We've got a customer who places instruments in hospital labs against reagent contracts, and they want a benchtop clinical chemistry analyzer for specific proteins in serum. It mixes serum with antibody and reads the rate at which scattered light rises. Units run all day, get leaned on, and go by van from lab to lab, so allow for 10 g bumps and 30 N on an open door or the closed front. Their engineers must change a lamp, a sampling probe or a pump without stripping the cabinet. We'd build 300 a year. It's a premium product: uptime comes before cost, but don't waste money.

The kits fix a lot. Samples come in bar-coded 13 x 75 mm tubes, antibodies in vials 20 mm across and 15 high with a loose bar-code label each, and there's a 30 mm reagent card to read in. Load at least 15 tubes and 15 vials. A test takes 600 µl of buffer and 42 µl doses, good to 1%, at 26.7 °C in rooms of 18 to 35 °C. Light is 400 to 620 nm, read at 70° to the beam. It should read one test while preparing the next, cross from side to side in under 1.5 s, and carry no serum into the next patient's test.

Everything, with keyboard and wash and waste containers, has to stand on a bench 1400 x 850 mm, under cupboards 750 mm up, with the front open. The instrument stays under 75 kg. Supply is 230 V through an IEC 60320 inlet, 300 W at most, and IEC 61010-1 applies. Their stores hold 9 inch monochrome picture tubes and 3.5 inch half-height disk drives, so build those in, plus RS-232 for printer and host. We have a machine shop, an assembly room and an electronics bench, and the usual suppliers for castings, sheet work, mouldings, glass, springs, gears, plating and printed parts.

The designer's answer:

**What the brief comes down to**

Small doses must go from many cups to a temperature-controlled light path, with serum and antibody kept apart. The loads are light: about 1 kg on each moving carriage (estimate), 0.9 bar in the lines and 30 N from a hand. The hard parts are positioning, carry-over, liquid near mains, and service.

**1. Turn the cups under one line**

A gantry over fixed racks needs a Y axis for each probe, with its motor and moving leads. I put the samples on one turntable and the antibodies on another, 20 places each. Every station then lies on one line 39 mm in front of the tower, and a probe needs only X and Z. The antibody wheel's centre is 86 mm from that line, which is also its vial radius. The sample wheel's centre is 64 mm away, so its tubes (radius 76) and its dilution wells (64.5) both cross the line.

**2. Two pipettors, one pair of rails**

One probe would have to be washed between serum and antibody in every test. Two work in parallel and never share a needle. They share the rails, so the controller must keep them apart; a rubber pad between them covers a fault.

- The rails are 12 mm hardened stainless 420, 112 mm apart. Each carriage has two bronze bushes on the upper rail. An acetal fork on the lower one holds it fore and aft only, so an error in rail spacing can't bind it.
- With both carriages near the middle, the upper rail sags at most 20.6 N x 486³ / (48 x 200,000 x 1018) = 0.24 mm, taken as pinned. The narrowest place that a needle enters, the foot of a dilution well, is 4.2 mm across.
- Each stepper gives 0.35 N m / 16.2 mm = 22 N. Accelerating 1.05 kg at 10 m/s² takes 10.5 N.

**3. A lift that should rise by itself**

A probe left down would be bent by the next X move. A long tension spring pulls 2.7 N at the top and 4.5 N at the bottom against a 2.4 N lift. The motor gives 0.18 N m / 12.1 mm = 15 N against a worst net load of 2.1 N. The stroke is 70 mm: raised, the needle passes 3 mm over a 75 mm tube.

In a van, a 10 g bump would throw loose carriages along their rails and drop the lifts. Four aluminium clamping collars in two halves come in the box, and go on through the opening behind the raised shield:

- The carriages are pushed together near the middle, with a 12 mm collar on the upper rail at each side. Both can push on one collar, with 2 x 1.05 kg x 98 m/s² = 206 N. Its two M4 screws, at 2 kN each, press each half on the rail with 4 kN; at a friction of 0.1 it holds 800 N.
- A 6 mm collar on each front guide rod keeps the raised lift against its cushion. The lift pushes with 24 N; two M3 screws at 1 kN each hold 400 N.

**4. Two cells, reading in turn**

Each cell is a black aluminium block round a 9 mm glass cuvette. In its 7.6 mm bore, 600 µl stand 13.2 mm high, from 8 mm below the beam's axis to 5.2 above. The beam hole is 7.5 mm, so liquid covers it by about 1.5 mm. The detector branch leaves at 70°, and a slanted mirror throws the straight beam into a trap. The lens barrel is acetal, to keep lamp heat out of the cell. A Peltier element and thermistor hold each block's temperature. A stainless block brings the next dose to temperature in a 4 x 50 mm chamber (628 µl).

**5. Metering and switching liquid**

- A 1 ml syringe over 60 mm moves 16.7 µl/mm. With a 2 mm lead and 200 steps a turn, one step is 0.17 µl, or 0.4% of 42 µl. Each draw runs over and gives the rest back at the source, so a dose is metered in one direction.
- Rotary shear valves select the lines. Their 80 N springs on a 21 mm face give 0.23 MPa against 0.09 MPa in the lines.
- Four peristaltic pumps fill, drain and wash. One pinch valve moves 2.8 mm each way and leaves 1.2 mm for two 0.75 mm tube walls.
- The sample probe first purges 200 µl to waste, then stands in 600 µl of clean diluent.

**6. Keep liquid from mains, and hands from the moving arms**

The supply stands 14 mm over the floor pan under a drip roof. A stepped steel bulkhead separates mains and picture tube from the probes' bay. The deck is a dry cover on which no tube or lead ends. Raising the smoked shield takes its magnet from a reed switch, and a relay cuts the drives. The shield's lower edge is 287 mm above the bench, while the needle tips work at 146 to 216 mm, so a hand can still reach them from below. Before release, an interlocked guard over the wheels must shut this gap, and both doors need switches as well, because an open one lets a hand in behind the shield; loading a tube or vial then stops the drives. Still to be worked out are how the guard opens for loading, between the tubes' tops at 213 mm and the shield's edge, and where its switch and the doors' can sit, since the steel faces draw a magnet's field away. The model doesn't yet have this guard, the door switches or the transit collars.

**7. Leads that move**

Each carriage's flat cable rolls on a shelf at 20 mm radius, and its PTFE line hangs in a free loop. The nine main boards share one 160 x 100 outline and stand under the rear cover.

**Making it, at 300 a year**

- *Chassis and panels:* 1.5 and 2 mm steel DC01, laser-cut and bent, with clinched nuts. There is no tooling; the shapes need relief at bends. Small brackets that take a hand's load are S355, except the left shield stop: it is aluminium, so that the shield's magnet reaches the reed switch in it.
- *Deck, doors, bands, bezel and wheels:* moulded ABS, because they need draft, bosses and closed corners in one piece. The long band is located by its middle screw. The farthest screw is 430 mm away; a scatter of 0.2% moves it 0.9 mm, and its slot allows 1.75.
- *Dilution segments:* moulded polystyrene, since they are thrown away.
- *Carriages, valve bodies, optics blocks:* milled aluminium 6061; carriages and optics blocks are anodised.
- *Hubs, rollers, spindles:* turned, with bearing seats and running faces in one chucking where they must agree.
- *Wetted parts:* PTFE, PVC, acetal, glass and stainless, joined by PTFE and silicone tube.
- *Bought:* nine steppers, belts, bearings, gear motors, pumps, syringes, lenses, readers, picture tube, disk drive and supply.

**Putting it together**

1. Build carriages, syringe drives, valves and optics as separate units.
2. Thread the carriages on the rails, add end plates, and mount them on the transport plate with motors and belts.
3. Fit boards, fan and transport to the rear wall, then stand the wall and both tower faces on the base.
4. Fit supply, wheel drives, pumps and reservoirs, then the plate that carries both cells. Lay tubes and leads while all this is open.
5. Lower the deck; two pegs line it up with the cell plate. Add cuvettes, probes, doors, bands, panels and rear cover.
6. Fit hubs and wheels, then home, prime and calibrate.

For service, a lamp comes out through a loose cover under its wheel and stops on a shoulder, so it needs no focusing. A probe stem also seats on a shoulder. Each pump lifts out through the deck's window.

**Check against the brief**

| Target | Verdict |
|---|---|
| 15 samples, 15 antibodies | Met: 20 and 20 |
| Bench 1400 x 850, with keyboard and containers | Met: 1124 x 769 shut; at most 1261 x 830 as the left door and the apron swing open |
| 750 high, front open | Met: 671 with the shield up |
| Under 75 kg | About 65 kg estimated; to be weighed |
| Side to side in 1.5 s | 381 mm at 381 mm/s plus ramps, about 1.04 s; to be timed |
| One test read while the next is prepared | Met: two cells |
| 70°, 400 to 620 nm | Met by branch angle and filters |
| Doses to 1% | Resolution 0.4%; accuracy to be tested |
| 26.7 °C in rooms of 18 to 35 °C | To be tested; the cells' Peltier elements have little in hand in the hottest room. Their heat balance must first be worked out for the warmer air inside the cabinet; if it falls short, they need larger elements and heat sinks |
| No carry-over | To be tested |
| 300 W | The 24 V feed is rated at 10 A, 240 W, so the supply must be at least 80% efficient; to be measured |
| 30 N on door or shield | Door pivot about 175 MPa, right shield stop about 150 and each door stop about 200, against 355. But a push at the door's corner can load one door stop alone, to about 400: missed, so both must be 3 mm thick instead of 2, which gives about 180. Mouldings and hinges to be tested |
| 10 g in a van | To be tested, with the four transit collars on: they hold the carriages with 800 N against 206, and each lift with 400 N against 24. Wheels, loose covers and bottles only rest in place and must travel packed apart, with doors, shield and apron taped shut |
| Tubes, vials, cards, screen, drive, RS-232, inlet | Met: 13.5 mm holes for the tubes, 20.4 mm seats for the vials, a 32 mm slot for the card and a 102.6 x 42.3 mm opening for the 101.6 x 41.3 mm drive; the rest is built in. The vials' labels go on the skirt of the wheel's lid |
| Service without stripping | Met by access; times to be tested |
| IEC 61010-1 | Not met yet: the needles can be touched under the shut shield and through an open door; the rest is to be tested |
| Running all day | Not shown: pump tubes, lamps, bushes, valve faces and rolling cables need life tests, and replacement intervals set from them |
| Cost | Not costed; mould tools weigh heavily at 300 a year, so tools and pieces must be priced before release |

Still open:

- The needle stops 7 mm above a tube's inside floor and leaves about 0.5 ml. Small samples need false-floor tubes. The buyer has to say whether its labs will use them; if not, the sample needle's lower stop must come down, and with it the lower edge of the slot for its arm in the tower faces, which is only 3 mm below the arm.
- The lift spring has only 0.3 N to spare at the top, so motor detent may stop an unpowered probe short of it. It needs a stronger spring, chosen once detent and friction are measured; the motor has the force for it.
- The shield magnet exceeds the reed switch's 1.5 mT threshold only slightly (estimate); try it on the first unit. If the switch doesn't pull in reliably, fit a larger magnet or a more sensitive switch.

design.py (build123d, millimetres) builds the pieces and their assembly, and ends with product, the parts list, where each made piece names the folder of its shop programs. Its other words: bodies: what moves as one, the first standing still; joins: how the copies of a body hold; joints: a tree, each at 0 in the pose drawn; stops: copies that meet at the end of a range; couples: gears, screws, belts and cables; springs: their two ends; cables: drawn only; order: each copy with the way it comes from, and how far; show: about six seconds of the product at work; beside: lies by the product; bends: pressed aside as the other moves; yearly: how many are made in a year; spec: the ratings, loads, sizes and flows of such a product; drives: what moves each axis; tools: tool points with their payload. Part 1 of 6:

FILE: design.py
"""Benchtop rate nephelometer: two pipettors on shared rails, two turntables, two optical cells and their fluid system."""

import math

from build123d import *


RIGHT, LEFT, BACK, FORE, UP, DOWN = (1, 0, 0), (-1, 0, 0), (0, 1, 0), (0, -1, 0), (0, 0, 1), (0, 0, -1)
CUT = Mode.SUBTRACT
PITCH = {2.5: 0.45, 3: 0.5, 4: 0.7, 5: 0.8, 6: 1}  # ISO 261 coarse threads
CLEAR = {2.5: 2.9, 3: 3.4, 4: 4.5, 5: 5.5, 6: 6.6}  # ISO 273 clearance holes
CLINCH = {4: (7.9, 2, 5.4), 3: (6.3, 1.5, 4.2)}  # self-clinching nuts: body, its height, hole


def seats(way, *points):
    """Places for screws, pins and holes whose heads look along way."""
    return [Location(Plane(point, z_dir=way)) for point in points]


def frame(origin, x, z):
    """A place with its own x and z along the given ways."""
    return Location(Plane(origin, x_dir=x, z_dir=z))


def corners(a, b):
    return [(-a, -b), (a, -b), (a, b), (-a, b)]


def polar(radius, degrees):
    return radius * math.cos(math.radians(degrees)), radius * math.sin(math.radians(degrees))


# ---- Cabinet. Its sheets and covers share one origin: left side, tower face, bench.
WIDTH, HEIGHT, TOWER = 1042, 570, 150
SHEET, SKIN = 2, 1.5  # chassis sheet, cover sheet
FOOT = 10
FLOOR = FOOT + SHEET
EAVES = HEIGHT - SKIN  # top of the flanges under the top panel
SKIRT = 4  # lower edge of the side panels
PAN_FRONT, PAN_RIM = -354, 36
SIDE_FRONT = -344
VENT_Y, VENT_Z, VENT_LENGTH, VENT_WIDTH, VENT_PITCH = -125, 74.5, 83, 4, (91, 11)
GAP = (208, 214)  # the open seam between the two tower faces
OPENING, SILL, CHUTE = (289, 571), 229, (462, 493, 140)
ARM_SLOT = (165, 592, 466, 552)
FINGER_NOTCHES = [(106, 276, 45, 18), (718, 280, 56, 10)]
SCANNERS = [(314, 166), (524, 180)]  # middles of the bar-code windows
SCANNER_WINDOW, SCANNER_DROP = (38, 24), 18
REAR_DEPTH, REAR_TOP, REAR_INSET = 70, 552, 3
REAR = TOWER + SHEET + REAR_DEPTH
HOOD_Y, HOOD_Z = (212, 246), (32, 188)
WALL, DRAFT = 3, 1  # moulded covers
FRONT, DOOR_BACK, BAND_BACK = -50, -6, -1
DOOR_Z, BAND_Z = (287, 497.7), 498.2
LEFT_DOOR, RIGHT_DOOR, POD = (0, 170), (593, 765), (765.5, WIDTH)
BEVEL = (10, 22)  # the slanted left corner of the grey front
POCKET = (629, 757, 506)
KEYS, KEY_Z, STOP_X = (376, 574), 525, 601
BAY, BAY_SIZE = (840, 528.5), (101.6, 41.3)  # 3.5 inch half-height drive
ROCKER = (938, 542)
SCREEN, SCREEN_MOUTH, SCREEN_THROAT, SCREEN_DEPTH = (904, 392), (232, 180), (192, 140), 22
SHIELD_X, PANE = (175, 588), 3
PIVOT_REACH, PIVOT_X, PIVOT_BORE = 38, (16, 599), 3.2
CATCHES = [(150, 320), (748, 320)]
DOOR_SWING, DOOR_STOPS, DOOR_HOOK = (225, 80), [(636, 305), (636, 480)], (10, 30.3)  # two hooks catch the open right door 28 from its pivots
LEFT_STOP, RIGHT_STOP, STOP_BLADE = (175.5, 206, 295, 332), (566, 591, 274, 284), (16, 300)  # behind the shield's lower corners
GUARD_AT, GUARD_MAGNET = (-26, 313), (182, 321, 8)  # the reed switch in the left stop; x, z and diameter of its magnet in the shield
BULKHEAD_X, BULKHEAD_STEP, BULKHEAD_FLANGE = (696, 763), 121, (240, 450)  # it steps out round the power supply
COPY_ROD, COPY_ROD_D, COPY_CLIP_Z = (WIDTH - 16, 84, DOOR_Z[0] - SHEET), 6, 141  # x, lower end, upper end
DECK_WIDTH, DECK, DECK_RIM, DECK_BACK, LIP = 668, 135, 120, -1.5, 148
CORNER_FRONT, APRON_FRONT, APRON_X = -378, -384, 185
RECESS, RECESS_DEPTH, RECESS_BLEND = (47, 114), 14, (7, 14)
CORNER_Z, APRON_Z, APRON_BACK = 22, 33.75, -361.5
DOOR_RELIEF = (4, 16)  # lets the right door swing past the screen
MOUTH = (53, 90, 90, DECK_RIM + 2)  # card slot, open up to the deck
DECK_SEAM = 6  # notch in the left panel, behind the deck's corner
CARD_WIDTH, CARD_PACKS = 30, 4
CARD_GUIDE = 31.4  # leaves room for paint and glue in the reader's mouth
KICK_X, KICK_SLOTS = (2, 196), (29, 169)
GRIP = (17, 72, 110)  # finger notch in the apron's right end: depth, from, to
SIGHT_X, SIGHT_Z, SIGHT = (209, 380), 76.5, (65, 13)
PLATE_AT, PLATE, TIP = (105, -238), (98, 166), 24
SPARE_AT, SPARE_R, SPARE_HEIGHT, SPARE_STEP = (391, 46), 103, 47, 20
KEYBOARD_AT, KEYBOARD = (905, -228), (430, 185)

# ---- Stations on the probe line
PROBE_Y = -39
STATIONS_X, CELL_PITCH, WASH_PITCH = 411, 48.5, 76
CELLS_X = [STATIONS_X - CELL_PITCH / 2, STATIONS_X + CELL_PITCH / 2]
WASH_X = [STATIONS_X - WASH_PITCH / 2, STATIONS_X + WASH_PITCH / 2]
ISLAND, ISLAND_RISE = (102, 28), 2
TIP_Z = 146  # both needles, on their lower stops
WASH_Z, WASH_HEIGHT, WASH_WIDTH, WASH_FOOT, WASH_EAR, WASH_SOLE = 121, 50, 10, (-10, 17), 10, 7
WASH_BORE, WASH_FLOOR, WEIR, SUMP_Y, WASH_PORT_Z = 5, 22, 45, 8, WASH_SOLE / 2  # the weir keeps 20 of needle under liquid
CELL_PLAY, WASH_PLAY = 1, 0.75  # by which the deck clears cuvettes and wash cups all round
LAMP_COVERS, LAMP_COVER, LAMP_TIP = [(312, -30), (510, -55)], (60, 44), 12  # under the wheels
NIPPLE_LENGTH, NIPPLE_GRIP = 12, 6
LAMP_SEAT, CUVETTE_SEAT, STIR_SEAT, NIPPLE_SEAT = 6.4, 9.1, 10.1, 2.1  # with room for cement
PRESS = 0.01  # by which a ball bearing's seat is tight
WHEELS = [(304, -125), (522, -103)]
HUB_Z, HUB_D, HUB_HEIGHT, PIN_R, PIN_SEAT, FLAT = 141.5, 16, 21.5, 21, 3.98, 0.5
POSITIONS, WHEEL_TURNS, LOADED = 20, (180, 10), (11, 12, 15)  # three sample places hold a tube
VIAL_R, LID_R, LID_SPIGOT = 86, 102, 8
LID_KEY, LID_KEY_R, LID_KEY_TURN = (20, 1.8), 64, 240
TUBE_SIZE, TUBE_R, TUBE_Z, FALSE_FLOOR = (13, 75), 76, -3.5, 20  # ISO 6710 tubes; a small sample comes in one with a false floor
WELL_R, WELL_STEP, SEGMENTS = 64.5, 5.4, 10
CAROUSEL_R, POST_R, POST_TOP, RACK_Z, SEGMENT_Z = 91, (83.3, 84.9), 46, 57, 69.5
TENON, TENON_POSTS = (6, 3), (0, 7, 13)  # unevenly spaced, so that the rack goes on one way only

# ---- Belts: XL, 5.08 pitch, 6.35 wide. A pulley's outside lies 0.25 under its pitch circle.
XL, BELT_WIDTH, BELT_BACK, TOOTH, PULLEY_WIDTH = 5.08, 6.35, 1.1, 1.27, 11
X_TEETH, LIFT_TEETH, PINION_TEETH, WHEEL_TEETH = 20, 15, 12, 48
X_R, LIFT_R, PINION_R, WHEEL_R = (round(teeth * XL / 2 / math.pi - 0.25, 1) for teeth in (X_TEETH, LIFT_TEETH, PINION_TEETH, WHEEL_TEETH))
X_SPAN, LIFT_SPAN, WHEEL_SPAN = 558.8, 119.4, 97.2  # belts 480XL, 124XL, 140XL
NEMA23, NEMA17, NEMA14 = 47.14, 31, 26  # hole squares

# ---- Transport. A carriage's origin is on the upper rail's axis.
TRAVEL, STROKE = 381, 70  # raised, both needles pass 3 over the sample tubes
PROBE_X = (373, 421)
RAISED = (STROKE, 11)
RAIL_Y, RAIL_Z, RAIL_PITCH, RAIL_D = 100, 357, 112, 12
CARRIAGE_WIDTH, WEB, CARRIAGE_Z, SHELF = 48, (-20, -12), (-124, 63), 16
BUSH_D, BUSH_LENGTH = 16, 12
FORK_X, FORK_TOP, FORK_FLOAT = (12, 19), -98, 1.5
FRAME_THICK, END_THICK, BUMPER = 6, 12, 3
CRANK = LIFT_R + FRAME_THICK / 2  # each arm stands toward the other carriage
PROBE_START = [182 + k * (CARRIAGE_WIDTH + BUMPER - 2 * CRANK) for k in (0, 1)]  # both at the left end
CARRIAGE_X = [PROBE_X[0] - CRANK, PROBE_X[1] + CRANK]
HOME_X = [PROBE_START[0] - CRANK, PROBE_START[1] + TRAVEL + CRANK]
ENDS_X = [HOME_X[0] - CARRIAGE_WIDTH / 2 - BUMPER, HOME_X[1] + CARRIAGE_WIDTH / 2 + BUMPER]
TRANSPORT_X = sum(ENDS_X) / 2
BACKING, BACKING_SIZE, BACKING_Z = 4, (636, 214), 335
BACKING_Y = TOWER - BACKING
PAD = 3
BELT_Y = (133, 121)
X_MOTORS = [(TRANSPORT_X + side * X_SPAN / 2, RAIL_Z + SHELF + PAD + BELT_BACK + X_R) for side in (-1, 1)]
IDLER_AT, IDLER_TRAVEL = (X_MOTORS[0][0] + 60, X_MOTORS[0][1] + X_R + BELT_BACK + 8), 14  # takes up 1.8 of the rear belt
CABLE_SHELF, CABLE_SHELF_LENGTH, RIBBON_Y, RIBBON_R, MAST_X = 452, 520, 112, 20, 16
RIBBON_ANCHOR = 30  # the fixed clamps stand this far to each side of the middle of the masts' travel
DISC_D, DISC_GAP, DISC_THICK = 58, 6.5, 0.8
LIFT_MOTOR_Z, LIFT_BELT_Y, RODS_Y, ROD_D, LUG, LUG_FRONT = -73.5, -28, (-47, -71), 6, 6, -83
ROLLER_Z = LIFT_MOTOR_Z + LIFT_SPAN
MID_Y = sum(RODS_Y) / 2
SLIDER_HEIGHT, BUFFER, FLAG_HEIGHT, FLAG_HOLE = 50, 33.5, 27, 7
SLIDER_Z = CARRIAGE_Z[0] + BUFFER
CLAMP_LENGTH, CLAMP_REACH, REBATE = 14, 7.5, 1
WEB_HOLE = (-17.5, -32)  # for the lift motor's lead
ARM_TOP, ARM_DEPTH, DOWEL_D = 479 - RAIL_Z - SLIDER_Z, 10, 2.5
HOLDER_Z, HOLDER_HEIGHT, HOLDER_SEAT, HOLDER_SHIFT = ARM_TOP - 61, 40, 36, 2  # the holder is set fore and aft in its slots
LINE_HOLE, LINE_CLIPS, LINE_Y, LINE_LOOP = (-6.2, 30), [(222, 401), (579, 401)], -2.5, (400, 440)  # a probe's line hangs free between its holder and a clip on the tower face
REACH = PROBE_Y - RAIL_Y
STEM_D, STEM_WALL, STEM_LENGTH, NUT_HEIGHT, NUT_WEB, SLEEVE_D, SLEEVE_LENGTH, SPIGOT = 6, 1.5, 236, 9, 1.5, 4.5, 43, 6
NEEDLE = RAIL_Z + SLIDER_Z + HOLDER_Z + HOLDER_SEAT - STEM_LENGTH - TIP_Z
SPRING_D, SPRING_OUT, PIN_D, PIN_LENGTH = 7, 4.5, 4.5, 8  # the spring hooks over two sleeves, behind the heads of their screws
LUG_WIDTH, SPRING_POST, POST_WIDTH, POST_THICK = 23, 123, 8, 3

# ---- Wheel drives
BRIDGE_X, BRIDGE_Y, BRIDGE = (176, 652), (-175, -56), 70
WHEEL_MOTORS = [(WHEELS[0][0] - WHEEL_SPAN, WHEELS[0][1]), (WHEELS[1][0] + WHEEL_SPAN, WHEELS[1][1])]
WHEEL_BELT_Z, HOUSING_HEIGHT, SPINDLE_D = 48, 40, 8

# ---- Fluid system. A syringe drive's origin is on its valve's axis, at the tower face.
VALVES = [(90, 470), (705, 470), (132, 395)]  # antibody syringe, sample syringe, selector
VALVE_SIZE, VALVE_BODY, VALVE_HEAD, VALVE_BORE, PORT = 34, 24, 16, 24.2, 6
VALVE_FLOOR, SPRING_Z, THRUST_Z, CARRIER_Z, ROTOR_Z = 5.5, 6.5, 9.5, 13.5, 19  # from the motor's flange: washer, spring, thrust bearing, carrier, rotor
ROTOR_PINS, MAGNET_Z = (8.5, -7), (CARRIER_Z + ROTOR_Z) / 2  # unlike radii: the rotor fits one way only
ROTOR_PIN_SEAT, MAGNET_HOLE = 2.98, (3.1, 2.2)
TONGUE, SLOT_MOUTH, DOWEL_OUT = (5.5, 12), 6, 5  # a free spring lifts the stack 3.5: tongue and dowels engage before it is loaded
SYRINGE_Y = -VALVE_BODY - VALVE_HEAD / 2
SYRINGE_STROKE, DRAWN, LEAD = 60, 20, 2
NOSE_Z, SLIDE_HEIGHT, GUIDE_X, GUIDE_Y, LEAD_Y = -112, 60, 17, 15, 41
YOKE, SLIDE_WIDTH, BALL_BUSH = 3, 51, (12, 19)  # LM6UU
BALL_SEAT_D = 11.92  # still tight when the acetal is warm
YOKE_TOP = NOSE_Z + SLIDE_HEIGHT / 2 + BUFFER
GUIDE_LENGTH = 2 * BUFFER + SLIDE_HEIGHT + SYRINGE_STROKE
YOKE_BOTTOM = YOKE_TOP - GUIDE_LENGTH
PUMP_SHELF_X, PUMP_SHELF_Y, PUMP_SHELF = (32, 152), (-321, -156), 96
PUMPS_Y, PUMP_PITCH, PUMP_TURN = -272.5, (38, 43), 25  # so turned, each pump lifts out through the deck's window by itself
PUMPS = [(PLATE_AT[0] + a * PUMP_PITCH[0] / 2, PUMPS_Y + b * PUMP_PITCH[1] / 2) for a in (-1, 1) for b in (-1, 1)]  # cuvette fill, cuvette drain, probe wash, wash drain
PUMP_PLACES = [Pos(x, y, PUMP_SHELF) * Rot(0, 0, PUMP_TURN + 180 * (x < PLATE_AT[0])) for x, y in PUMPS]
PUMP_PORT, PUMP_BEND, CHANNEL, TWIN_CHANNELS = 23, 28, 14, (11, 16.5)  # the wash drain pump has a tube of its own for each cup
INLET, OUTLET = 7, -7  # all four pumps turn one way, and carry from this port to that
PINCH_AT, PINCH_TUBE, PINCH_LENGTH, PINCH_HEIGHT, PINCH_BAR, PINCH_RIB = (PLATE_AT[0], -192.5), 3, 62, 24, (6, 13), 2
PINCH_TUBES = [(-20, 1.5), (-6, 17.5), (6, 17.5), (20, 1.5)]  # y, z: fill left cell, drain right cell, fill right cell, drain left cell
PINCH_ROOF = PINCH_TUBES[1][1] + PINCH_TUBE / 2
PINCH_STROKE = 2.8  # each way from the middle: leaves 1.2 for two walls of 0.75
TRAY_X, TRAY_Y, TRAY = (196, 656), (APRON_BACK + 7, -245), 37
BOTTLES, BOTTLE, BOTTLE_Y, NECK_Y, LUER = [232 + 64 * k for k in range(7)], (60, 80, 58), -292, -18, (14, 70)
CANISTERS, CANISTER = [(780, 325), (610, 325)], (120, 200)  # wash solution and waste; they stand behind the cabinet
WARMER_AT, WARMER, PELTIER = (STATIONS_X, -20), (70, 24, 16), 4
WARMER_CAP, WARMER_PITCH, CHAMBER, PORT_BORE, CAP_GLAND = 10, 12, (4, 50), 1, (6.1, 0.8)

# ---- Optics. A module's origin is where the beam (+y) meets the cuvette's axis.
BEAM_Z, OPTICS_TURN, OPTICS_HEIGHT = 103, 14.5, 28
SCATTER = 70
CUVETTE_D, CUVETTE_Z, GLAND = 9, (-8, 62), (10.6, 1.3)
BLOCK_FRONT, BLOCK_SIDE, BRANCH, MIRROR_FACE = -13.5, -15, 31.5, 16
BARREL, LAMP_HOUSE, BARREL_WIDTH, LENS_D = 15.5, 30, 28, 12
HANGERS, HANGER_DOWELS, HANGER_GAP = [(0, -33.5), (0, -46)], [(-8, -40), (8, -40)], 1  # only the lamp housing touches the cell plate
CELL_PLATE_Z = BEAM_Z + OPTICS_HEIGHT / 2 + HANGER_GAP
CELL_PLATE, CELL_PLATE_Y, CELL_ARMS, CELL_NOTCH = WASH_Z - CELL_PLATE_Z, (-127, -15), (30, 73), -68.5
CELL_POSTS = [(STATIONS_X + side * x, y) for x, y in ((74, -88), (50, -120)) for side in (-1, 1)]
DECK_PEGS, PEG_D, PEG_LENGTH = [(STATIONS_X + side * 56, -100) for side in (-1, 1)], 9, 16
LAMP_BASE = 7
CAN, CAN_OFFSET, CAN_SHEET, CAN_HOLE = (57, OPTICS_HEIGHT, 17), 15, 0.6, 5
PREAMP, PREAMP_Z, DETECTOR_SCREW, PREAMP_LEAD = (50, 27.4), SKIN + 3, 10, 36
CELL_PELTIER, SINK, SINK_AT = 3, (18, 52, 11), (9.75, -42)
FINS, FIN_PITCH, FIN_GAP = 12, 1.6, 1.2
BLOWER_HEIGHT = 10
BLOWER = Pos(STATIONS_X, -89, WASH_Z + BLOWER_HEIGHT)

# ---- Electronics
CARD, CARD_HOLES, STANDOFF, LAMINATE = (160, 100), (47, 30), 8, 1.6
CARDS = {
    "Fluid board": [(110, 150)],
    "Analog board": [(290, 150), (650, 150), (470, 150)],  # left cell, right cell, buffer
    "Power board": [(840, 150)],
    "Motor board": [(200, 290), (560, 290), (380, 290)],  # antibody, sample, syringes and pinch valve
    "CPU board": [(735, 290)],
}
PLUG_PITCH, PLUG_EDGE, PLUG_HEIGHT = 19, 43, 7
SOCKETS = {  # the row along each board's lower edge, and the row along its upper edge; None keeps room for a wide neighbour
    "Fluid board": (["valve 1", "valve 2", "valve 3", "pump 1", "pump 2", "pump 3", "pump 4"], ["wash level", "waste level", "bus", "stirrer 1", "stirrer 2", "home 1", "home 2", "home 3"]),
    "Analog board": (["lamp", "Peltier", "thermistor", "side port", "scatter detector"], ["bus"]),
    "Power board": (["shield", "fan", "screen", "stop", None, "supply", None], [f"bus {k}" for k in range(1, 9)]),
    "Motor board": (["bus", "motor C", "home", "index"], ["motor A", "motor B", "stall", "flag", "level"]),
    "CPU board": (["bus", "screen", "keyboard", "scanner 2", "scanner 1", "reader"], ["host", "reset", "disk power", "keys", None, "disk", None, "printer"]),
}
LOW_SLOT, MIDDLE_SLOT, HIGH_SLOT = 74, 216, 470
SUPPLY_AT, SUPPLY, SUPPLY_PLATE, SUPPLY_RISE, SUPPLY_ROOF = (850, 79), (215, 115, 50), (220, 90), 14, 65
FAN_AT, FAN = (950, 262), 80
VIDEO_AT = (880, 160)
INLET_AT = (75, 120)
DATA_AT = [(120, 500), (120, 525)]  # printer, host
EARTH_AT, BOND_AT = (1005, 75), (1008, 100)  # the inlet's earth has a stud to itself
WALL_EARTH = frame((EARTH_AT[0], TOWER, 60), RIGHT, FORE)
SLOT_SIZES = {LOW_SLOT: (150, 30), MIDDLE_SLOT: (130, 18), HIGH_SLOT: (130, 24)}
CABLE_SLOTS = [(x, slot) for places in CARDS.values() for x, z in places for slot in ([LOW_SLOT] if z < MIDDLE_SLOT else [MIDDLE_SLOT, HIGH_SLOT])]
TUBE_HOLES = [(54, 440), (140, 445), (132, 345), (662, 440), (746, 440)]
KEY_HOLE, KEYBOARD_HOLE, LEVEL_HOLE = (606, KEY_Z), (1005, 40), (-90, 54)
UNIONS = seats(RIGHT, (DECK_WIDTH, -216, 85), (DECK_WIDTH, -200, 60))  # wash solution in, waste out
UNDER_DECK, TEE_ARM = 117, 8  # where the tubes run
WASH_LINE, WASTE_LINE = ((PUMP_PLACES[k] * Pos(PUMP_BEND, port)).position.Y for k, port in ((2, INLET), (3, OUTLET)))
TEES = {  # place, run, branch
    "wash": ((172, WASH_LINE, 70), RIGHT, UP), "waste": ((182, WASTE_LINE, UNIONS[1].position.Z), BACK, UP),
    "fill": ((40, PINCH_AT[1] + PINCH_TUBES[0][0], 104), BACK, RIGHT), "drain": ((48, PINCH_AT[1] + PINCH_TUBES[1][0], PUMP_SHELF + PINCH_TUBES[1][1]), BACK, RIGHT),
    "cup waste": ((182, WASTE_LINE, 86), UP, LEFT),
}

# ---- Screw patterns in the cabinet
SIDE_Z = 25
LEFT_SCREWS = seats(LEFT, *[(0, y, SIDE_Z) for y in (144, 34, -171, -37, -302)])
RIGHT_SCREWS = seats(RIGHT, *[(WIDTH, y, SIDE_Z) for y in (35, 115)])
DECK_SIDE_SCREWS = seats(RIGHT, *[(DECK_WIDTH, y, SIDE_Z) for y in (-205, -30, -330)])
RIM_SCREWS, DECK_SCREWS = LEFT_SCREWS[:3] + RIGHT_SCREWS + DECK_SIDE_SCREWS[:1], LEFT_SCREWS[3:] + DECK_SIDE_SCREWS[1:]  # these four also hold the deck's legs
LEGS = [frame((screw * Pos(0, 0, -2 * SHEET)).position, inward, UP) for screw, inward in zip(DECK_SCREWS, (RIGHT, RIGHT, LEFT, LEFT))]
WALL_FEET = seats(DOWN, *[(x, TOWER - 12, FOOT) for x in (40, 360, 680, 1000)])
FACE_FEET = seats(DOWN, *[(x, 14, FOOT) for x in (30, 180, 240, 600, 1000)])
BULKHEAD_FEET = seats(DOWN, *[(BULKHEAD_X[0] - 12, y, FOOT) for y in (45, 105)])
BULKHEAD_SCREWS = seats(FORE, *[(BULKHEAD_X[1] - 12, TOWER - SKIN, z) for z in (BULKHEAD_FLANGE[0] + 25, BULKHEAD_FLANGE[1] - 25)])
TOP_SCREWS = seats(UP, *[(x, 14, HEIGHT) for x in (50, 180, 250, 600, 990)], *[(x, TOWER - 12, HEIGHT) for x in (50, 560, 990)], (14, 75, HEIGHT), (WIDTH - 14, 75, HEIGHT))
FEET = [(x, y) for x in (60, 600) for y in (-320, 110)] + [(1000, 45), (1000, 118)]
POSTS, POST_LENGTH = [(176, -330), (420, -207), (270, -20), (505, -20)], 110  # they stand on the floor pan, under the deck's front, its middle and its back
LEG_TOP = FLOOR + POST_LENGTH - SIDE_Z
LEG_SCREW = seats(DOWN, (12, 0, LEG_TOP - SHEET))
DECK_BOSSES = POSTS + [tuple((leg * LEG_SCREW[0]).position)[:2] for leg in LEGS]
REAR_POSTS = [(x, z) for x in (22, 520, 1020) for z in (45, 520)]
HOOD_SCREWS = seats(BACK, *[(x, REAR + 2 * SKIN, HOOD_Z[1] + 12) for x in (60, 520, 980)])
LEFT_BAND_BOSSES = [(45, 535), (135, 535)]
BAND_BOSSES = [(232, 557), (400, 557), (570, 557), (774, 535), (1000, 535)]
BAND_DATUM, BAND_SLOT = BAND_BOSSES[2], 7.5  # the middle screw locates the long band; slots at the others take up its shrinkage
BEZEL_BOSSES = [(SCREEN[0] + x, SCREEN[1] + z) for x, z in corners(126, 55)]
CORNER_BOSSES = [(24, 50), (24, 100), (150, 50), (150, 100)]
CRT_EARS = corners(112, 87)
READER_SCREWS = seats(FORE, *[(sum(MOUTH[:2]) / 2 + x, PAN_FRONT, 76) for x in (-14, 14)])
PIVOTS = [frame((x, 0, z), across, up) for x in PIVOT_X for z, across, up in ((DOOR_Z[0] - 0.3, RIGHT, UP), (BAND_Z, LEFT, DOWN))]
PIVOTS += [frame((COPY_ROD[0], 0, COPY_ROD[2]), LEFT, DOWN), frame((COPY_ROD[0], 0, COPY_ROD[1]), RIGHT, UP)]
PIVOT_HOLES, PIVOT_NUT = seats(BACK, (0, SHEET, 10), (0, SHEET, 20)), seats(DOWN, (0, -PIVOT_REACH, -SHEET))
DOOR_STOP_PLACES, DOOR_STOP_HOLES = [Pos(x, 0, z) for x, z in DOOR_STOPS], seats(BACK, (11, SHEET, -5), (11, SHEET, 5))
SHIELD_STOP_HOLES = [seats(BACK, (190, SHEET, 304), (190, SHEET, 323)), seats(BACK, (579, SHEET, 265), (579, SHEET, 279))]
GUARD_SWITCH, GUARD_SCREWS = frame((LEFT_STOP[0] + SHEET / 2, *GUARD_AT), UP, RIGHT), seats(UP, (-7, -3.5, 3), (7, -3.5, 3))
KICK_HOLES = seats(BACK, *[(x, PAN_FRONT + SHEET, 17.5) for x in (45, 130)])
CLIP_PLACES, CLIP_SCREW = [Pos(x, 0, z) for x, z in LINE_CLIPS], seats(FORE, (7, -1, 0))
DATA_PLACES, DATA_SCREWS = [frame((WIDTH, *p), BACK, RIGHT) for p in DATA_AT], [Pos(x, 0, 0) for x in (-12.5, 12.5)]  # D-sub, shell size E
SCANNER_PLACES = [Pos(x, SHEET, z - SCANNER_DROP) for x, z in SCANNERS]
SCANNER_TILT = 30  # the left scanner looks down over the deck's lip, at the middle of the vial lid's skirt
TILTED = Pos(0, 18, 5.5) * Rot(SCANNER_TILT, 0, 0)
SCANNER_SEATS = [SCANNER_PLACES[0] * TILTED, SCANNER_PLACES[1]]
BRACKET_HOLES = seats(BACK, (-12, SHEET, -13), (12, SHEET, -13))
SCANNER_HOLES = seats(DOWN, (-12, 26, -SHEET), (12, 26, -SHEET))
SHELF_PLACE = Pos(BAY[0], SHEET, BAY[1] - BAY_SIZE[1] / 2)
SHELF_HOLES = seats(FORE, (-40, -SHEET, -16), (40, -SHEET, -16))
DISK_HOLES = seats(DOWN, *[(x, 52 + y, -SHEET) for x, y in corners(47, 35)])  # 94 x 70, as under a 3.5 inch drive
BRIDGE_FEET = seats(UP, *[(x, y, FLOOR + SHEET) for x in (210, 370, 630) for y in (BRIDGE_Y[0] - 11, BRIDGE_Y[1] + 11)])
PUMP_FEET = seats(UP, *[(x, y, FLOOR + SHEET) for x in (PUMP_SHELF_X[0] - 11, PUMP_SHELF_X[1] + 11) for y in (-300, -210)])
TRAY_FEET = seats(UP, *[(x, TRAY_Y[1] + 11, FLOOR + SHEET) for x in (220, 330, 520, 630)])
SUPPLY_PLACE = Pos(*SUPPLY_AT, FLOOR + SUPPLY_RISE)
SUPPLY_SEATS, SUPPLY_FEET = seats(DOWN, *[(*p, 0) for p in corners(75, 25)]), [Pos(*p, SHEET - SUPPLY_RISE) for p in corners(SUPPLY_PLATE[0] / 2 + 11, 30)]
ROOF_SCREWS = seats(BACK, *[(x, SUPPLY[1] / 2 + SKIN, SUPPLY[2] / 2) for x in (-75, 75)])
FAN_HOLES = corners(35.75, 35.75)
VIDEO_HOLES = corners(48, 30)
BACKING_SCREWS = seats(FORE, *[(TRANSPORT_X + x, BACKING_Y, BACKING_Z + z) for x in (-195, -90, 90, 195) for z in (-101, 99)])
END_SCREWS = seats(BACK, (0, TOWER - RAIL_Y, -16), (0, TOWER - RAIL_Y, 16 - RAIL_PITCH))
END_PLACES = [Pos(ENDS_X[0] - END_THICK / 2, RAIL_Y, RAIL_Z), Pos(ENDS_X[1] + END_THICK / 2, RAIL_Y, RAIL_Z)]
SWITCH_HOLES = seats(UP, (-8.5, 0, 2.5), (8.5, 0, 2.5))
DISC_SWITCH_HOLES = seats(UP, (-3, -9.5, 2.5), (-3, 9.5, 2.5))
HOME_FLAG_Z = -109.5
HOME_SWITCHES = [frame((x, BACKING_Y, RAIL_Z + HOME_FLAG_Z), UP, FORE) for x in HOME_X]
STALL_SWITCHES = [frame((x, BACKING_Y, z + DISC_D / 2 + 1), DOWN, FORE) for x, z in X_MOTORS]
WHEEL_SWITCHES = [frame((x, y - DISC_D / 2 - 1, BRIDGE - SHEET), BACK, DOWN) for x, y in WHEELS]
HOUSING_HOLES = seats(UP, *[(*polar(21, a), 4) for a in (90, 210, 330)])
VALVE_HOLES = seats(FORE, *[(x, -VALVE_BODY - VALVE_HEAD, z) for x, z in corners(13.5, 13.5)])
VALVE_SCREWS, HEAD_SCREWS = VALVE_HOLES[::2], VALVE_HOLES[1::2]  # two hold a valve to the wall, two keep it shut
VALVE_DOWELS = seats(FORE, (7.5, -VALVE_BODY, 14), (-6.5, -VALVE_BODY, -14))  # the head fits one way only
YOKE_SCREWS = seats(FORE, *[(x, 0, z) for x in (-16, 16) for z in (-80, -165)])
PUMP_HOLES = seats(UP, (0, -24, 3), (0, 24, 3))
PINCH_SCREWS = seats(UP, *[(0, side * (PINCH_LENGTH / 2 - 3.5), PINCH_HEIGHT) for side in (-1, 1)])
BLOWER_SCREWS = seats(UP, *[(x, -17, SHEET - BLOWER_HEIGHT) for x in (-17, 17)])
WASH_CUPS = [Pos(x, PROBE_Y, WASH_Z) for x in WASH_X]
WASH_HOLES = [seats(UP, *[(side * WASH_EAR, y, WASH_SOLE) for y in (-5, 12)]) for side in (-1, 1)]
CUP_SCREWS = [cup * hole for cup, holes in zip(WASH_CUPS, WASH_HOLES) for hole in holes]
CELL_SCREWS = [Pos(*p, WASH_Z) for p in CELL_POSTS]
WARMER_SCREWS = seats(UP, (-14, 0, WARMER[2]), (14, 0, WARMER[2]))
SHIELD_HINGES = [frame((x, FRONT + PANE / 2, BAND_Z - 3), RIGHT, BACK) for x in (215, 548)]
FLAP_HINGES = [frame((x, APRON_BACK + 3.5, TRAY - PANE / 2), LEFT, UP) for x in (270, 590)]
LEAF_HOLES = [[Pos(x, side * 12, PANE) for x in (-9, 9)] for side in (-1, 1)]  # fixed leaf, moving leaf
OPTICS = [Pos(x, PROBE_Y, BEAM_Z) * Rot(0, 0, turn - OPTICS_TURN) for x, turn in zip(CELLS_X, (-90, 90))]


def on(places, pattern):
    """A pattern, repeated at each of the places."""
    return [place * one for place in places for one in pattern]


def behind(places, depth):
    """Nuts on a face that lies this deep under the heads of screws at these places."""
    return on(places, seats(DOWN, (0, 0, -depth)))


APRON_HOLES = behind(on(FLAP_HINGES, LEAF_HOLES[1]), 4.65)
COVER_SCREWS = seats(BACK, *[(x, REAR + SKIN, z) for x, z in REAR_POSTS])
TUBE_SCREWS = seats(FORE, *[(SCREEN[0] + x, -SHEET, SCREEN[1] + z) for x, z in CRT_EARS])
SHELF_FEET = BRIDGE_FEET + PUMP_FEET + TRAY_FEET + on([SUPPLY_PLACE], SUPPLY_FEET)
VALVE_PLACES = [Pos(x, 0, z) for x, z in VALVES]
VALVE_NUTS = [behind(on([place], VALVE_SCREWS), VALVE_BODY + VALVE_HEAD + SHEET) for place in VALVE_PLACES]
SPINDLES = [Pos(*p, BRIDGE) for p in WHEELS]
PINCH = Pos(*PINCH_AT, PUMP_SHELF)
WARMER_PLACE = Pos(*WARMER_AT, FLOOR + PELTIER)
FAN_PLACE = frame((FAN_AT[0], TOWER + SHEET, FAN_AT[1]), LEFT, BACK)
VIDEO_PLACE = frame((VIDEO_AT[0], TOWER, VIDEO_AT[1]), RIGHT, FORE)
NUTS = {  # the nuts that are clinched into each sheet, by thread
    "Base": {4: behind(RIM_SCREWS + SHELF_FEET, 2 * SHEET) + seats(DOWN, (*BOND_AT, FOOT)) + [Pos(*p, FLOOR) for p in FEET], 3: behind(on([WARMER_PLACE], WARMER_SCREWS), WARMER[2] + PELTIER + SHEET)},
    "Rear wall": {4: behind(WALL_FEET, 2 * SHEET) + behind(TOP_SCREWS[5:8], SKIN + SHEET) + behind(BACKING_SCREWS, BACKING + SHEET) + behind(COVER_SCREWS, SKIN + REAR_DEPTH + SHEET)
                  + behind(on([FAN_PLACE], [Pos(*p) for p in FAN_HOLES]) + [WALL_EARTH], SHEET) + behind(BULKHEAD_SCREWS, SKIN + SHEET), 3: behind(on([VIDEO_PLACE], [Pos(*p) for p in VIDEO_HOLES]), SHEET)},
    "Left face": {4: behind(FACE_FEET[:2], 2 * SHEET) + behind(TOP_SCREWS[:2], SKIN + SHEET), 3: VALVE_NUTS[0] + VALVE_NUTS[2]},
    "Tower face": {4: behind(FACE_FEET[2:] + TUBE_SCREWS, 2 * SHEET) + behind(TOP_SCREWS[2:5], SKIN + SHEET), 3: VALVE_NUTS[1] + behind(on(CLIP_PLACES, CLIP_SCREW), 1 + SHEET)},
    "Left panel": {4: behind(TOP_SCREWS[8:9], SKIN + SHEET)},
    "Right panel": {4: behind(TOP_SCREWS[9:], SKIN + SHEET)},
    "Rear cover": {3: behind(HOOD_SCREWS, 2 * SKIN)},
    "Deck leg": {4: seats(RIGHT, (SHEET, 0, 0))},
    "Drive shelf": {3: behind(SHELF_HOLES, 2 * SHEET)},
    "Wheel bridge": {4: behind(on(SPINDLES, HOUSING_HOLES), 4 + SHEET) + behind([Pos(*p, BRIDGE) for p in CELL_POSTS], SHEET), 3: behind(on(WHEEL_SWITCHES, DISC_SWITCH_HOLES), 2.5 + SHEET)},
    "Pump shelf": {3: behind(on(PUMP_PLACES, PUMP_HOLES), 3 + SHEET) + behind(on([PINCH], PINCH_SCREWS), PINCH_HEIGHT + SHEET)},
    "Bottle tray": {3: behind(on(FLAP_HINGES, LEAF_HOLES[0]), PANE / 2 + SHEET)},
    "Bulkhead": {4: behind(BULKHEAD_FEET, SHEET + SKIN)},
}

# ---- Features that many pieces use


def block(x0, x1, y0, y1, z0, z1, mode=Mode.ADD):
    with Locations((x0, y0, z0)):
        Box(x1 - x0, y1 - y0, z1 - z0, align=Align.MIN, mode=mode)


def peg(at, way, d, length, mode=Mode.ADD):
    with Locations(*seats(way, at)):
        Cylinder(d / 2, length, align=(Align.CENTER, Align.CENTER, Align.MIN), mode=mode)


def drill(places, d, depth, start=0):
    """Holes along the shanks of screws at these places, from start to depth under their heads."""
    with Locations(*[place * Pos(0, 0, -start) for place in places]):
        Cylinder(d / 2, depth - start, align=(Align.CENTER, Align.CENTER, Align.MAX), mode=CUT)


def tap(places, d, depth, start=0):
    """Blind threads, with the core hole drilled on for the tap's lead."""
    drill(places, d, depth, start)
    drill(places, round(d - PITCH[d], 2), depth + 2 * PITCH[d], start)


def nut_holes(sheet):
    for d, places in NUTS[sheet].items():
        drill(places, CLINCH[d][2], SHEET)


def lead_in(places, d, size=0.4):
    """Chamfers the mouths of seats."""
    with Locations(*places):
        Cone(d / 2 - size, d / 2 + size, 2 * size, align=(Align.CENTER, Align.CENTER, Align.MAX), mode=CUT)


def bore_through(places, d, depth):
    """Seats with a lead-in at both ends."""
    drill(places, d, depth)
    lead_in(places + behind(places, depth), d)


def across(axis, at):
    """The sketch plane square to an axis: its points are (y, z), (x, z) or (x, y)."""
    return {"x": Plane.YZ.offset(at), "y": Plane.XZ.offset(-at), "z": Plane.XY.offset(at)}[axis]


def outline(points, radius=0):
    """A polygon; a third number on a point is that corner's own radius."""
    flat = [p[:2] for p in points]
    turn = sum(a[0] * b[1] - a[1] * b[0] for a, b in zip(flat, flat[1:] + flat[:1]))
    with BuildSketch(mode=Mode.PRIVATE) as shape:
        Polygon(*(flat if turn > 0 else flat[::-1]), align=None)
        for point in points:
            if r := point[2] if len(point) > 2 else radius:
                fillet(shape.vertices().sort_by_distance((*point[:2], 0))[0], r)
    return shape.sketch


def rectangle(x0, x1, y0, y1):
    return [(x0, y0), (x1, y0), (x1, y1), (x0, y1)]


def prism(axis, points, start, end, radius=0, draft=0, mode=Mode.ADD):
    """An outline, extruded along an axis; with draft it narrows from start to end."""
    extrude(across(axis, start) * outline(points, radius), end - start if axis != "y" else start - end, taper=draft, mode=mode)


def window(axis, u, v, width, height, start, end, radius=2):
    prism(axis, rectangle(u - width / 2, u + width / 2, v - height / 2, v + height / 2), start, end, radius, mode=CUT)


def slots(axis, middles, length, width, start, end, angle=0, draft=0, mode=CUT):
    with BuildSketch(across(axis, start), mode=Mode.PRIVATE) as shape:
        with Locations(*middles):
            SlotOverall(length, width, rotation=angle)
    extrude(shape.sketch, end - start if axis != "y" else start - end, taper=draft, mode=mode)


def bent(axis, line, start, end, thick=SHEET):
    """Sheet along a mid-line, bent at its corners to an inside radius of one thickness."""
    line = [Vector(*p) for p in line]
    ways = [(b - a).normalized() for a, b in zip(line, line[1:])]
    sides = []
    for side in (1, -1):
        edge = []
        for point, a, b in zip(line, [None] + ways, ways + [None]):
            mitre = 1 if a is None or b is None else 1 + a.dot(b)
            moved = point + sum((Vector(-w.Y, w.X) for w in (a, b) if w is not None), Vector()) * (side * thick / 2 / mitre)
            radius = 0 if a is None or b is None else thick * (1 if a.cross(b).Z * side > 0 else 2)
            edge.append((moved.X, moved.Y, radius))
        sides += edge[::side]
    prism(axis, sides, start, end)


def turned(points, mode=Mode.ADD, arc=360):
    """An outline of (radius, z), revolved about z."""
    revolve(Plane.XZ * outline(points), Axis.Z, arc, mode=mode)


def boss(root, way, length, d, hole, seat):
    """A drafted boss that stands on a wall, cored down to it; the hole is straight over the length of its seat."""
    slope, end = math.tan(math.radians(0.6)), seats(way, Vector(root) + Vector(way) * length)
    with Locations(*end):
        Cone(d / 2 + length * slope, d / 2, length, align=(Align.CENTER, Align.CENTER, Align.MAX))
        if seat < length:
            with Locations((0, 0, -seat)):
                Cone(hole / 2 - (length - seat) * slope, hole / 2, length - seat, align=(Align.CENTER, Align.CENTER, Align.MAX), mode=CUT)
    drill(end, hole, seat)


# ---- Chassis and painted sheet


def make_base():
    mid, side = FOOT + SHEET / 2, 1.5 * SHEET
    with BuildPart() as base:
        bent("y", [(side, PAN_RIM), (side, mid), (100, mid)], PAN_FRONT + 6, TOWER)
        bent("y", [(100, mid), (DECK_WIDTH - side, mid), (DECK_WIDTH - side, PAN_RIM)], PAN_FRONT + 6, -8)
        bent("y", [(100, mid), (WIDTH - side, mid), (WIDTH - side, PAN_RIM)], 0, TOWER)
        block(100, DECK_WIDTH - 10, -10, 10, FOOT, FLOOR)
        bent("x", [(PAN_FRONT + SHEET / 2, TRAY - SHEET), (PAN_FRONT + SHEET / 2, mid), (-300, mid)], 8, DECK_WIDTH - 8)
        prism("y", rectangle(8, APRON_X - 3, 20, DECK_RIM - 1), PAN_FRONT, PAN_FRONT + SHEET)  # plate for the card reader
        window("y", sum(MOUTH[:2]) / 2, 100, 42, 28, PAN_FRONT, PAN_FRONT + SHEET)
        drill(seats(FORE, *[(x, PAN_FRONT, z) for x, z in CORNER_BOSSES]), CLEAR[4], SHEET)
        drill(READER_SCREWS, CLEAR[3], SHEET)
        drill(DECK_SCREWS + WALL_FEET + FACE_FEET + BULKHEAD_FEET, CLEAR[4], 2 * SHEET)
        drill(KICK_HOLES, CLEAR[3], SHEET)
        drill([Pos(*EARTH_AT, FLOOR)], 4, SHEET)  # for the clinched earth stud
        nut_holes("Base")
    return base.part


def upright(y, way, x0, x1):
    """A tower wall with a foot and a head flange that point along way."""
    bent("x", [(y + way * 23, FLOOR + SHEET / 2), (y, FLOOR + SHEET / 2), (y, EAVES - SHEET / 2), (y + way * 23, EAVES - SHEET / 2)], x0, x1)


def make_rear_wall():
    back = TOWER + SHEET
    with BuildPart() as wall:
        upright(TOWER + SHEET / 2, -1, 8, WIDTH - 8)
        for x, z, width, height in [(x, z, *SLOT_SIZES[z]) for x, z in CABLE_SLOTS] + [(*motor, 64, 72) for motor in X_MOTORS] + [(*SCREEN, 110, 110)]:
            window("y", x, z, width, height, TOWER, back, 5)
        drill(seats(BACK, (FAN_AT[0], back, FAN_AT[1])), FAN - 4, SHEET)
        drill(on(END_PLACES, END_SCREWS), 10, SHEET, -SHEET)
        slots("y", [(IDLER_AT[0], IDLER_AT[1] - IDLER_TRAVEL / 2)], IDLER_TRAVEL + 16, 16, TOWER, back, 90)
        nut_holes("Rear wall")
        drill(seats(BACK, *[(x + a, back, z + b) for places in CARDS.values() for x, z in places for a, b in corners(*CARD_HOLES)]), 4.2, SHEET)
    return wall.part


def make_bulkhead():
    """Shuts the mains and the picture tube off from the probes' bay. No lead passes it: each bay has its own share of the rear wall's slots."""
    (low, high), foot, back = BULKHEAD_X, FLOOR + SKIN / 2, TOWER - SKIN / 2
    with BuildPart() as wall:
        bent("y", [(low - 21, foot), (low, foot), (low, BULKHEAD_STEP), (high, BULKHEAD_STEP), (high, EAVES - 2 * SHEET)], SHEET + 1, TOWER - 4, SKIN)
        bent("z", [(high, TOWER - 20), (high, back), (high - 21, back)], *BULKHEAD_FLANGE, SKIN)
        for y0, y1, height in ((0, 26, 34), (TOWER - 24, TOWER, 5)):  # room for the feet of tower face and rear wall
            block(low - 22, low + SKIN, y0, y1, FLOOR, FLOOR + height, CUT)
        drill(BULKHEAD_SCREWS, CLEAR[4], SKIN)
        nut_holes("Bulkhead")
    return wall.part


def face_holes(valves, pivots, bosses, notch, tubes):
    """What both tower faces have: seats for valves, a syringe drive, door pivots and the grey covers."""
    places = [Pos(x, 0, z) for x, z in valves]
    drill(on(places, seats(FORE, (0, 0, 0))), 26, SHEET)
    slots("y", [(valves[0][0], valves[0][1] + NOSE_Z - SYRINGE_STROKE / 2)], SYRINGE_STROKE + 22, 10, 0, SHEET, 90)
    drill(on(places[:1], YOKE_SCREWS) + on(pivots, PIVOT_HOLES), CLEAR[3], SHEET)
    drill(seats(FORE, *[(x, 0, z) for x, z in bosses]), CLEAR[4], SHEET)
    drill(seats(FORE, *[(x, 0, z) for x, z in tubes]), 16, SHEET)
    window("y", *notch, 0, SHEET)


def make_left_face():
    with BuildPart() as face:
        upright(SHEET / 2, 1, 8, GAP[0])
        block(SHEET, 8, 0, SHEET, PAN_RIM + 2, EAVES - 8)
        prism("y", rectangle(ARM_SLOT[0], GAP[1], *ARM_SLOT[2:]), 0, SHEET, 3, mode=CUT)
        window("y", 110, 72, 160, 84, 0, SHEET, 6)  # way for tubes, cables and air
        face_holes(VALVES[::2], PIVOTS[:2], LEFT_BAND_BOSSES, FINGER_NOTCHES[0], TUBE_HOLES[:3])
        drill(SHIELD_STOP_HOLES[0], CLEAR[3], SHEET)
        nut_holes("Left face")
    return face.part

def make_tower_face():
    with BuildPart() as face:
        upright(SHEET / 2, 1, GAP[1], WIDTH - 8)
        bent("z", [(WIDTH - 20, SHEET / 2), (WIDTH - 1.5 * SHEET, SHEET / 2), (WIDTH - 1.5 * SHEET, 20)], PAN_RIM + 4, EAVES - 8)
        left, right, low, high = ARM_SLOT
        prism("y", [(left, low), (OPENING[0], low), (OPENING[0], SILL), (CHUTE[0], SILL), (CHUTE[0], CHUTE[2]), (CHUTE[1], CHUTE[2]), (CHUTE[1], SILL),
                    (OPENING[1], SILL), (OPENING[1], low), (right, low), (right, high), (left, high)], 0, SHEET, 2, mode=CUT)
        for x, z in SCANNERS:
            window("y", x, z, *SCANNER_WINDOW, 0, SHEET, 1.5)
        for x, z, width, height in [(298, 80, 140, 100), (438, 80, 116, 100), (590, 80, 110, 100)]:  # ways for tubes, cables and the optics modules
            window("y", x, z, width, height, 0, SHEET, 6)
        window("y", *SCREEN, 216, 166, 0, SHEET, 20)
        window("y", *BAY, BAY_SIZE[0] + 2, BAY_SIZE[1] + 2, 0, SHEET, 1)
        drill(seats(FORE, *[(x, 0, z) for x, z in (ROCKER, KEY_HOLE, KEYBOARD_HOLE)]), 16, SHEET)
        drill(on(SCANNER_PLACES, BRACKET_HOLES), 3, 2 * SHEET)  # for clinched studs
        drill(on([SHELF_PLACE], SHELF_HOLES) + on(DOOR_STOP_PLACES, DOOR_STOP_HOLES) + SHIELD_STOP_HOLES[1], CLEAR[3], SHEET)
        face_holes(VALVES[1:2], PIVOTS[2:], [BAND_DATUM] + BEZEL_BOSSES, FINGER_NOTCHES[1], TUBE_HOLES[3:])
        slots("y", [middle for middle in BAND_BOSSES if middle != BAND_DATUM], BAND_SLOT, CLEAR[4], 0, SHEET)
        nut_holes("Tower face")
    return face.part


def side_panel(x, way):
    """The tower's part of a side panel, with the flange that the top panel is screwed to."""
    block(x - SHEET / 2, x + SHEET / 2, BAND_BACK, TOWER + SHEET, SKIRT, EAVES)
    for y in (24, TOWER - 28):
        block(x - SHEET, x + SHEET, y, y + 4, EAVES - 6, EAVES, CUT)
    block(x - SHEET, x + SHEET, 28, TOWER - 28, EAVES - 6, EAVES, CUT)
    bent("y", [(x, EAVES - 20), (x, EAVES - SHEET / 2), (x + way * 23, EAVES - SHEET / 2)], 28, TOWER - 28)


def make_left_panel():
    with BuildPart() as panel:
        side_panel(SHEET / 2, 1)
        block(0, SHEET, SIDE_FRONT, 0, SKIRT, DECK_RIM - 0.5)
        block(0, SHEET, BAND_BACK, BAND_BACK + DECK_SEAM, DECK_RIM - 0.5, LIP, CUT)
        with BuildSketch(Plane.YZ):
            with Locations((VENT_Y, VENT_Z)), GridLocations(*VENT_PITCH, 2, 6):
                SlotOverall(VENT_LENGTH, VENT_WIDTH)
        extrude(amount=SHEET, mode=CUT)
        drill(LEFT_SCREWS, CLEAR[4], SHEET)
        nut_holes("Left panel")
    return panel.part


def make_right_panel():
    with BuildPart() as panel:
        side_panel(WIDTH - SHEET / 2, -1)
        window("x", *INLET_AT, 28, 48, WIDTH - SHEET, WIDTH, 0)
        for y, z in DATA_AT:
            window("x", y, z, 17.6, 10, WIDTH - SHEET, WIDTH)
        drill(on(DATA_PLACES, DATA_SCREWS), CLEAR[3], SHEET)
        drill(RIGHT_SCREWS, CLEAR[4], SHEET)
        nut_holes("Right panel")
    return panel.part


def make_deck_side():
    with BuildPart() as side:
        prism("x", [(PAN_FRONT + 2, SKIRT), (DECK_BACK, SKIRT), (DECK_BACK, DECK_RIM), (APRON_BACK + 2, DECK_RIM), (APRON_BACK + 2, TRAY + 8), (PAN_FRONT + 2, TRAY)], DECK_WIDTH - SHEET, DECK_WIDTH, 2)
        drill(DECK_SIDE_SCREWS, CLEAR[4], SHEET)
        drill(seats(RIGHT, (DECK_WIDTH, *LEVEL_HOLE)), 16, SHEET)
        drill(UNIONS, CLEAR[6], SHEET)
    return side.part


def make_top_panel():
    with BuildPart() as top:
        prism("z", rectangle(0, WIDTH, BAND_BACK + 0.5, TOWER + SHEET), EAVES, HEIGHT, 1.5)
        drill(TOP_SCREWS, CLEAR[4], SKIN)
    return top.part


def make_rear_cover():
    mid, front, side = REAR + SKIN / 2, TOWER + SHEET + 0.5, REAR_INSET + SKIN / 2
    top, bottom = REAR_TOP - SKIN / 2, FOOT + SKIN / 2
    with BuildPart() as cover:
        bent("z", [(side, front), (side, mid), (WIDTH - side, mid), (WIDTH - side, front)], FOOT + 4, REAR_TOP - 4, SKIN)
        bent("x", [(front, top), (mid, top), (mid, bottom), (TOWER + 0.5, bottom)], side + 3.75, WIDTH - side - 3.75, SKIN)  # its bottom meets the base
        slots("y", [(x, z) for x in range(121, 922, 200) for z in range(80, 161, 16)], 150, 7, REAR, REAR + SKIN)  # air outlet under the hood
        drill(COVER_SCREWS, CLEAR[4], SKIN)
        nut_holes("Rear cover")
    return cover.part


def make_air_hood():
    mid, side, top = HOOD_Y[1] - SKIN / 2, REAR_INSET - SKIN / 2 - 0.3, HOOD_Z[1] - SKIN / 2
    with BuildPart() as hood:
        bent("z", [(side, HOOD_Y[0]), (side, mid), (WIDTH - side, mid), (WIDTH - side, HOOD_Y[0])], HOOD_Z[0], HOOD_Z[1] - 4, SKIN)
        bent("x", [(mid, 100), (mid, top), (REAR + 1.5 * SKIN, top), (REAR + 1.5 * SKIN, top + 20)], 7, WIDTH - 7, SKIN)
        drill(HOOD_SCREWS, CLEAR[3], SKIN)
    return hood.part


def make_door_pivot():
    with BuildPart() as pivot:
        bent("x", [(-SHEET / 2, 25), (-SHEET / 2, -SHEET / 2), (-PIVOT_REACH - 6, -SHEET / 2)], -6, 6)
        fillet(pivot.edges().filter_by(Axis.Z).group_by(Axis.Y)[0], 4)
        drill(PIVOT_HOLES, 3, 2 * SHEET)  # for clinched studs
        drill(PIVOT_NUT, CLINCH[3][2], SHEET)
    return pivot.part


def make_door_stop():
    reach, depth = DOOR_HOOK
    with BuildPart() as stop:
        bent("z", [(17, -SHEET / 2), (0, -SHEET / 2), (0, -depth - SHEET / 2), (-reach, -depth - SHEET / 2)], -10, 10)
        drill(DOOR_STOP_HOLES, 3, 2 * SHEET)  # for clinched studs
    return stop.part


def make_left_shield_stop():
    """Of aluminium, so that the shield's magnet reaches the reed switch in it."""
    (web, end, low, high), front = LEFT_STOP, FRONT + PANE + SHEET / 2
    with BuildPart() as stop:
        bent("z", [(end - 6, -SHEET / 2), (web, -SHEET / 2), (web, front), (end, front)], low, high)
        drill(SHIELD_STOP_HOLES[0], 3, 2 * SHEET)  # for clinched studs
        drill(on([GUARD_SWITCH], GUARD_SCREWS), 2.5, 6)
    return stop.part


def make_right_shield_stop():
    """Reaches forward under the right door's swing; its blade rises behind the shield."""
    (end, web, low, high), (width, top), front = RIGHT_STOP, STOP_BLADE, FRONT + PANE
    x, _, z = SHIELD_STOP_HOLES[1][0].position
    with BuildPart() as stop:
        bent("z", [(x - 6, -SHEET / 2), (web, -SHEET / 2), (web, front + SHEET / 2), (end, front + SHEET / 2)], low, high)
        block(end, end + width, front, front + SHEET, high, top)
        block(x - 6, x + 5, -SHEET, 0, z - 5, low)
        drill(SHIELD_STOP_HOLES[1], 3, 2 * SHEET)  # for clinched studs
    return stop.part


def make_kick_plate():
    with BuildPart() as plate:
        prism("y", rectangle(*KICK_X, SKIRT, CORNER_Z - 0.3), PAN_FRONT - SHEET, PAN_FRONT, 1)
        slots("y", [(x, SKIRT) for x in KICK_SLOTS], 16, 4, PAN_FRONT - SHEET, PAN_FRONT, 90)
        drill(KICK_HOLES, 3, 2 * SHEET)  # for clinched studs
    return plate.part


def make_copy_rod():
    """Carries the clip for a work list; its ends stand in two pivot brackets."""
    r, length = COPY_ROD_D / 2, COPY_ROD[2] - COPY_ROD[1]
    with BuildPart() as rod:
        turned([(0, -1.8), (1.7, -1.8), (2, -1.5), (2, 0), (r, 0), (r, length), (2, length), (2, length + 1.5), (1.7, length + 1.8), (0, length + 1.8)])
    return rod.part


def make_deck_leg():
    """The origin is where a side screw enters it."""
    with BuildPart() as leg:
        bent("y", [(SHEET / 2, FLOOR + SHEET + 0.5 - SIDE_Z), (SHEET / 2, LEG_TOP - SHEET / 2), (20, LEG_TOP - SHEET / 2)], -12, 12)
        drill(LEG_SCREW, CLEAR[4], SHEET)
        nut_holes("Deck leg")
    return leg.part


def make_supply_plate():
    """Keeps the supply clear of a wet floor, and lets it be unscrewed from above."""
    half, width, low, high = SUPPLY_PLATE[0] / 2, SUPPLY_PLATE[1], SHEET / 2 - SUPPLY_RISE, -SHEET / 2
    with BuildPart() as plate:
        bent("y", [(-half - 19, low), (1 - half, low), (1 - half, high), (half - 1, high), (half - 1, low), (half + 19, low)], -width / 2, width / 2)
        drill(SUPPLY_FEET + SUPPLY_SEATS, CLEAR[4], SHEET, -SHEET)
    return plate.part
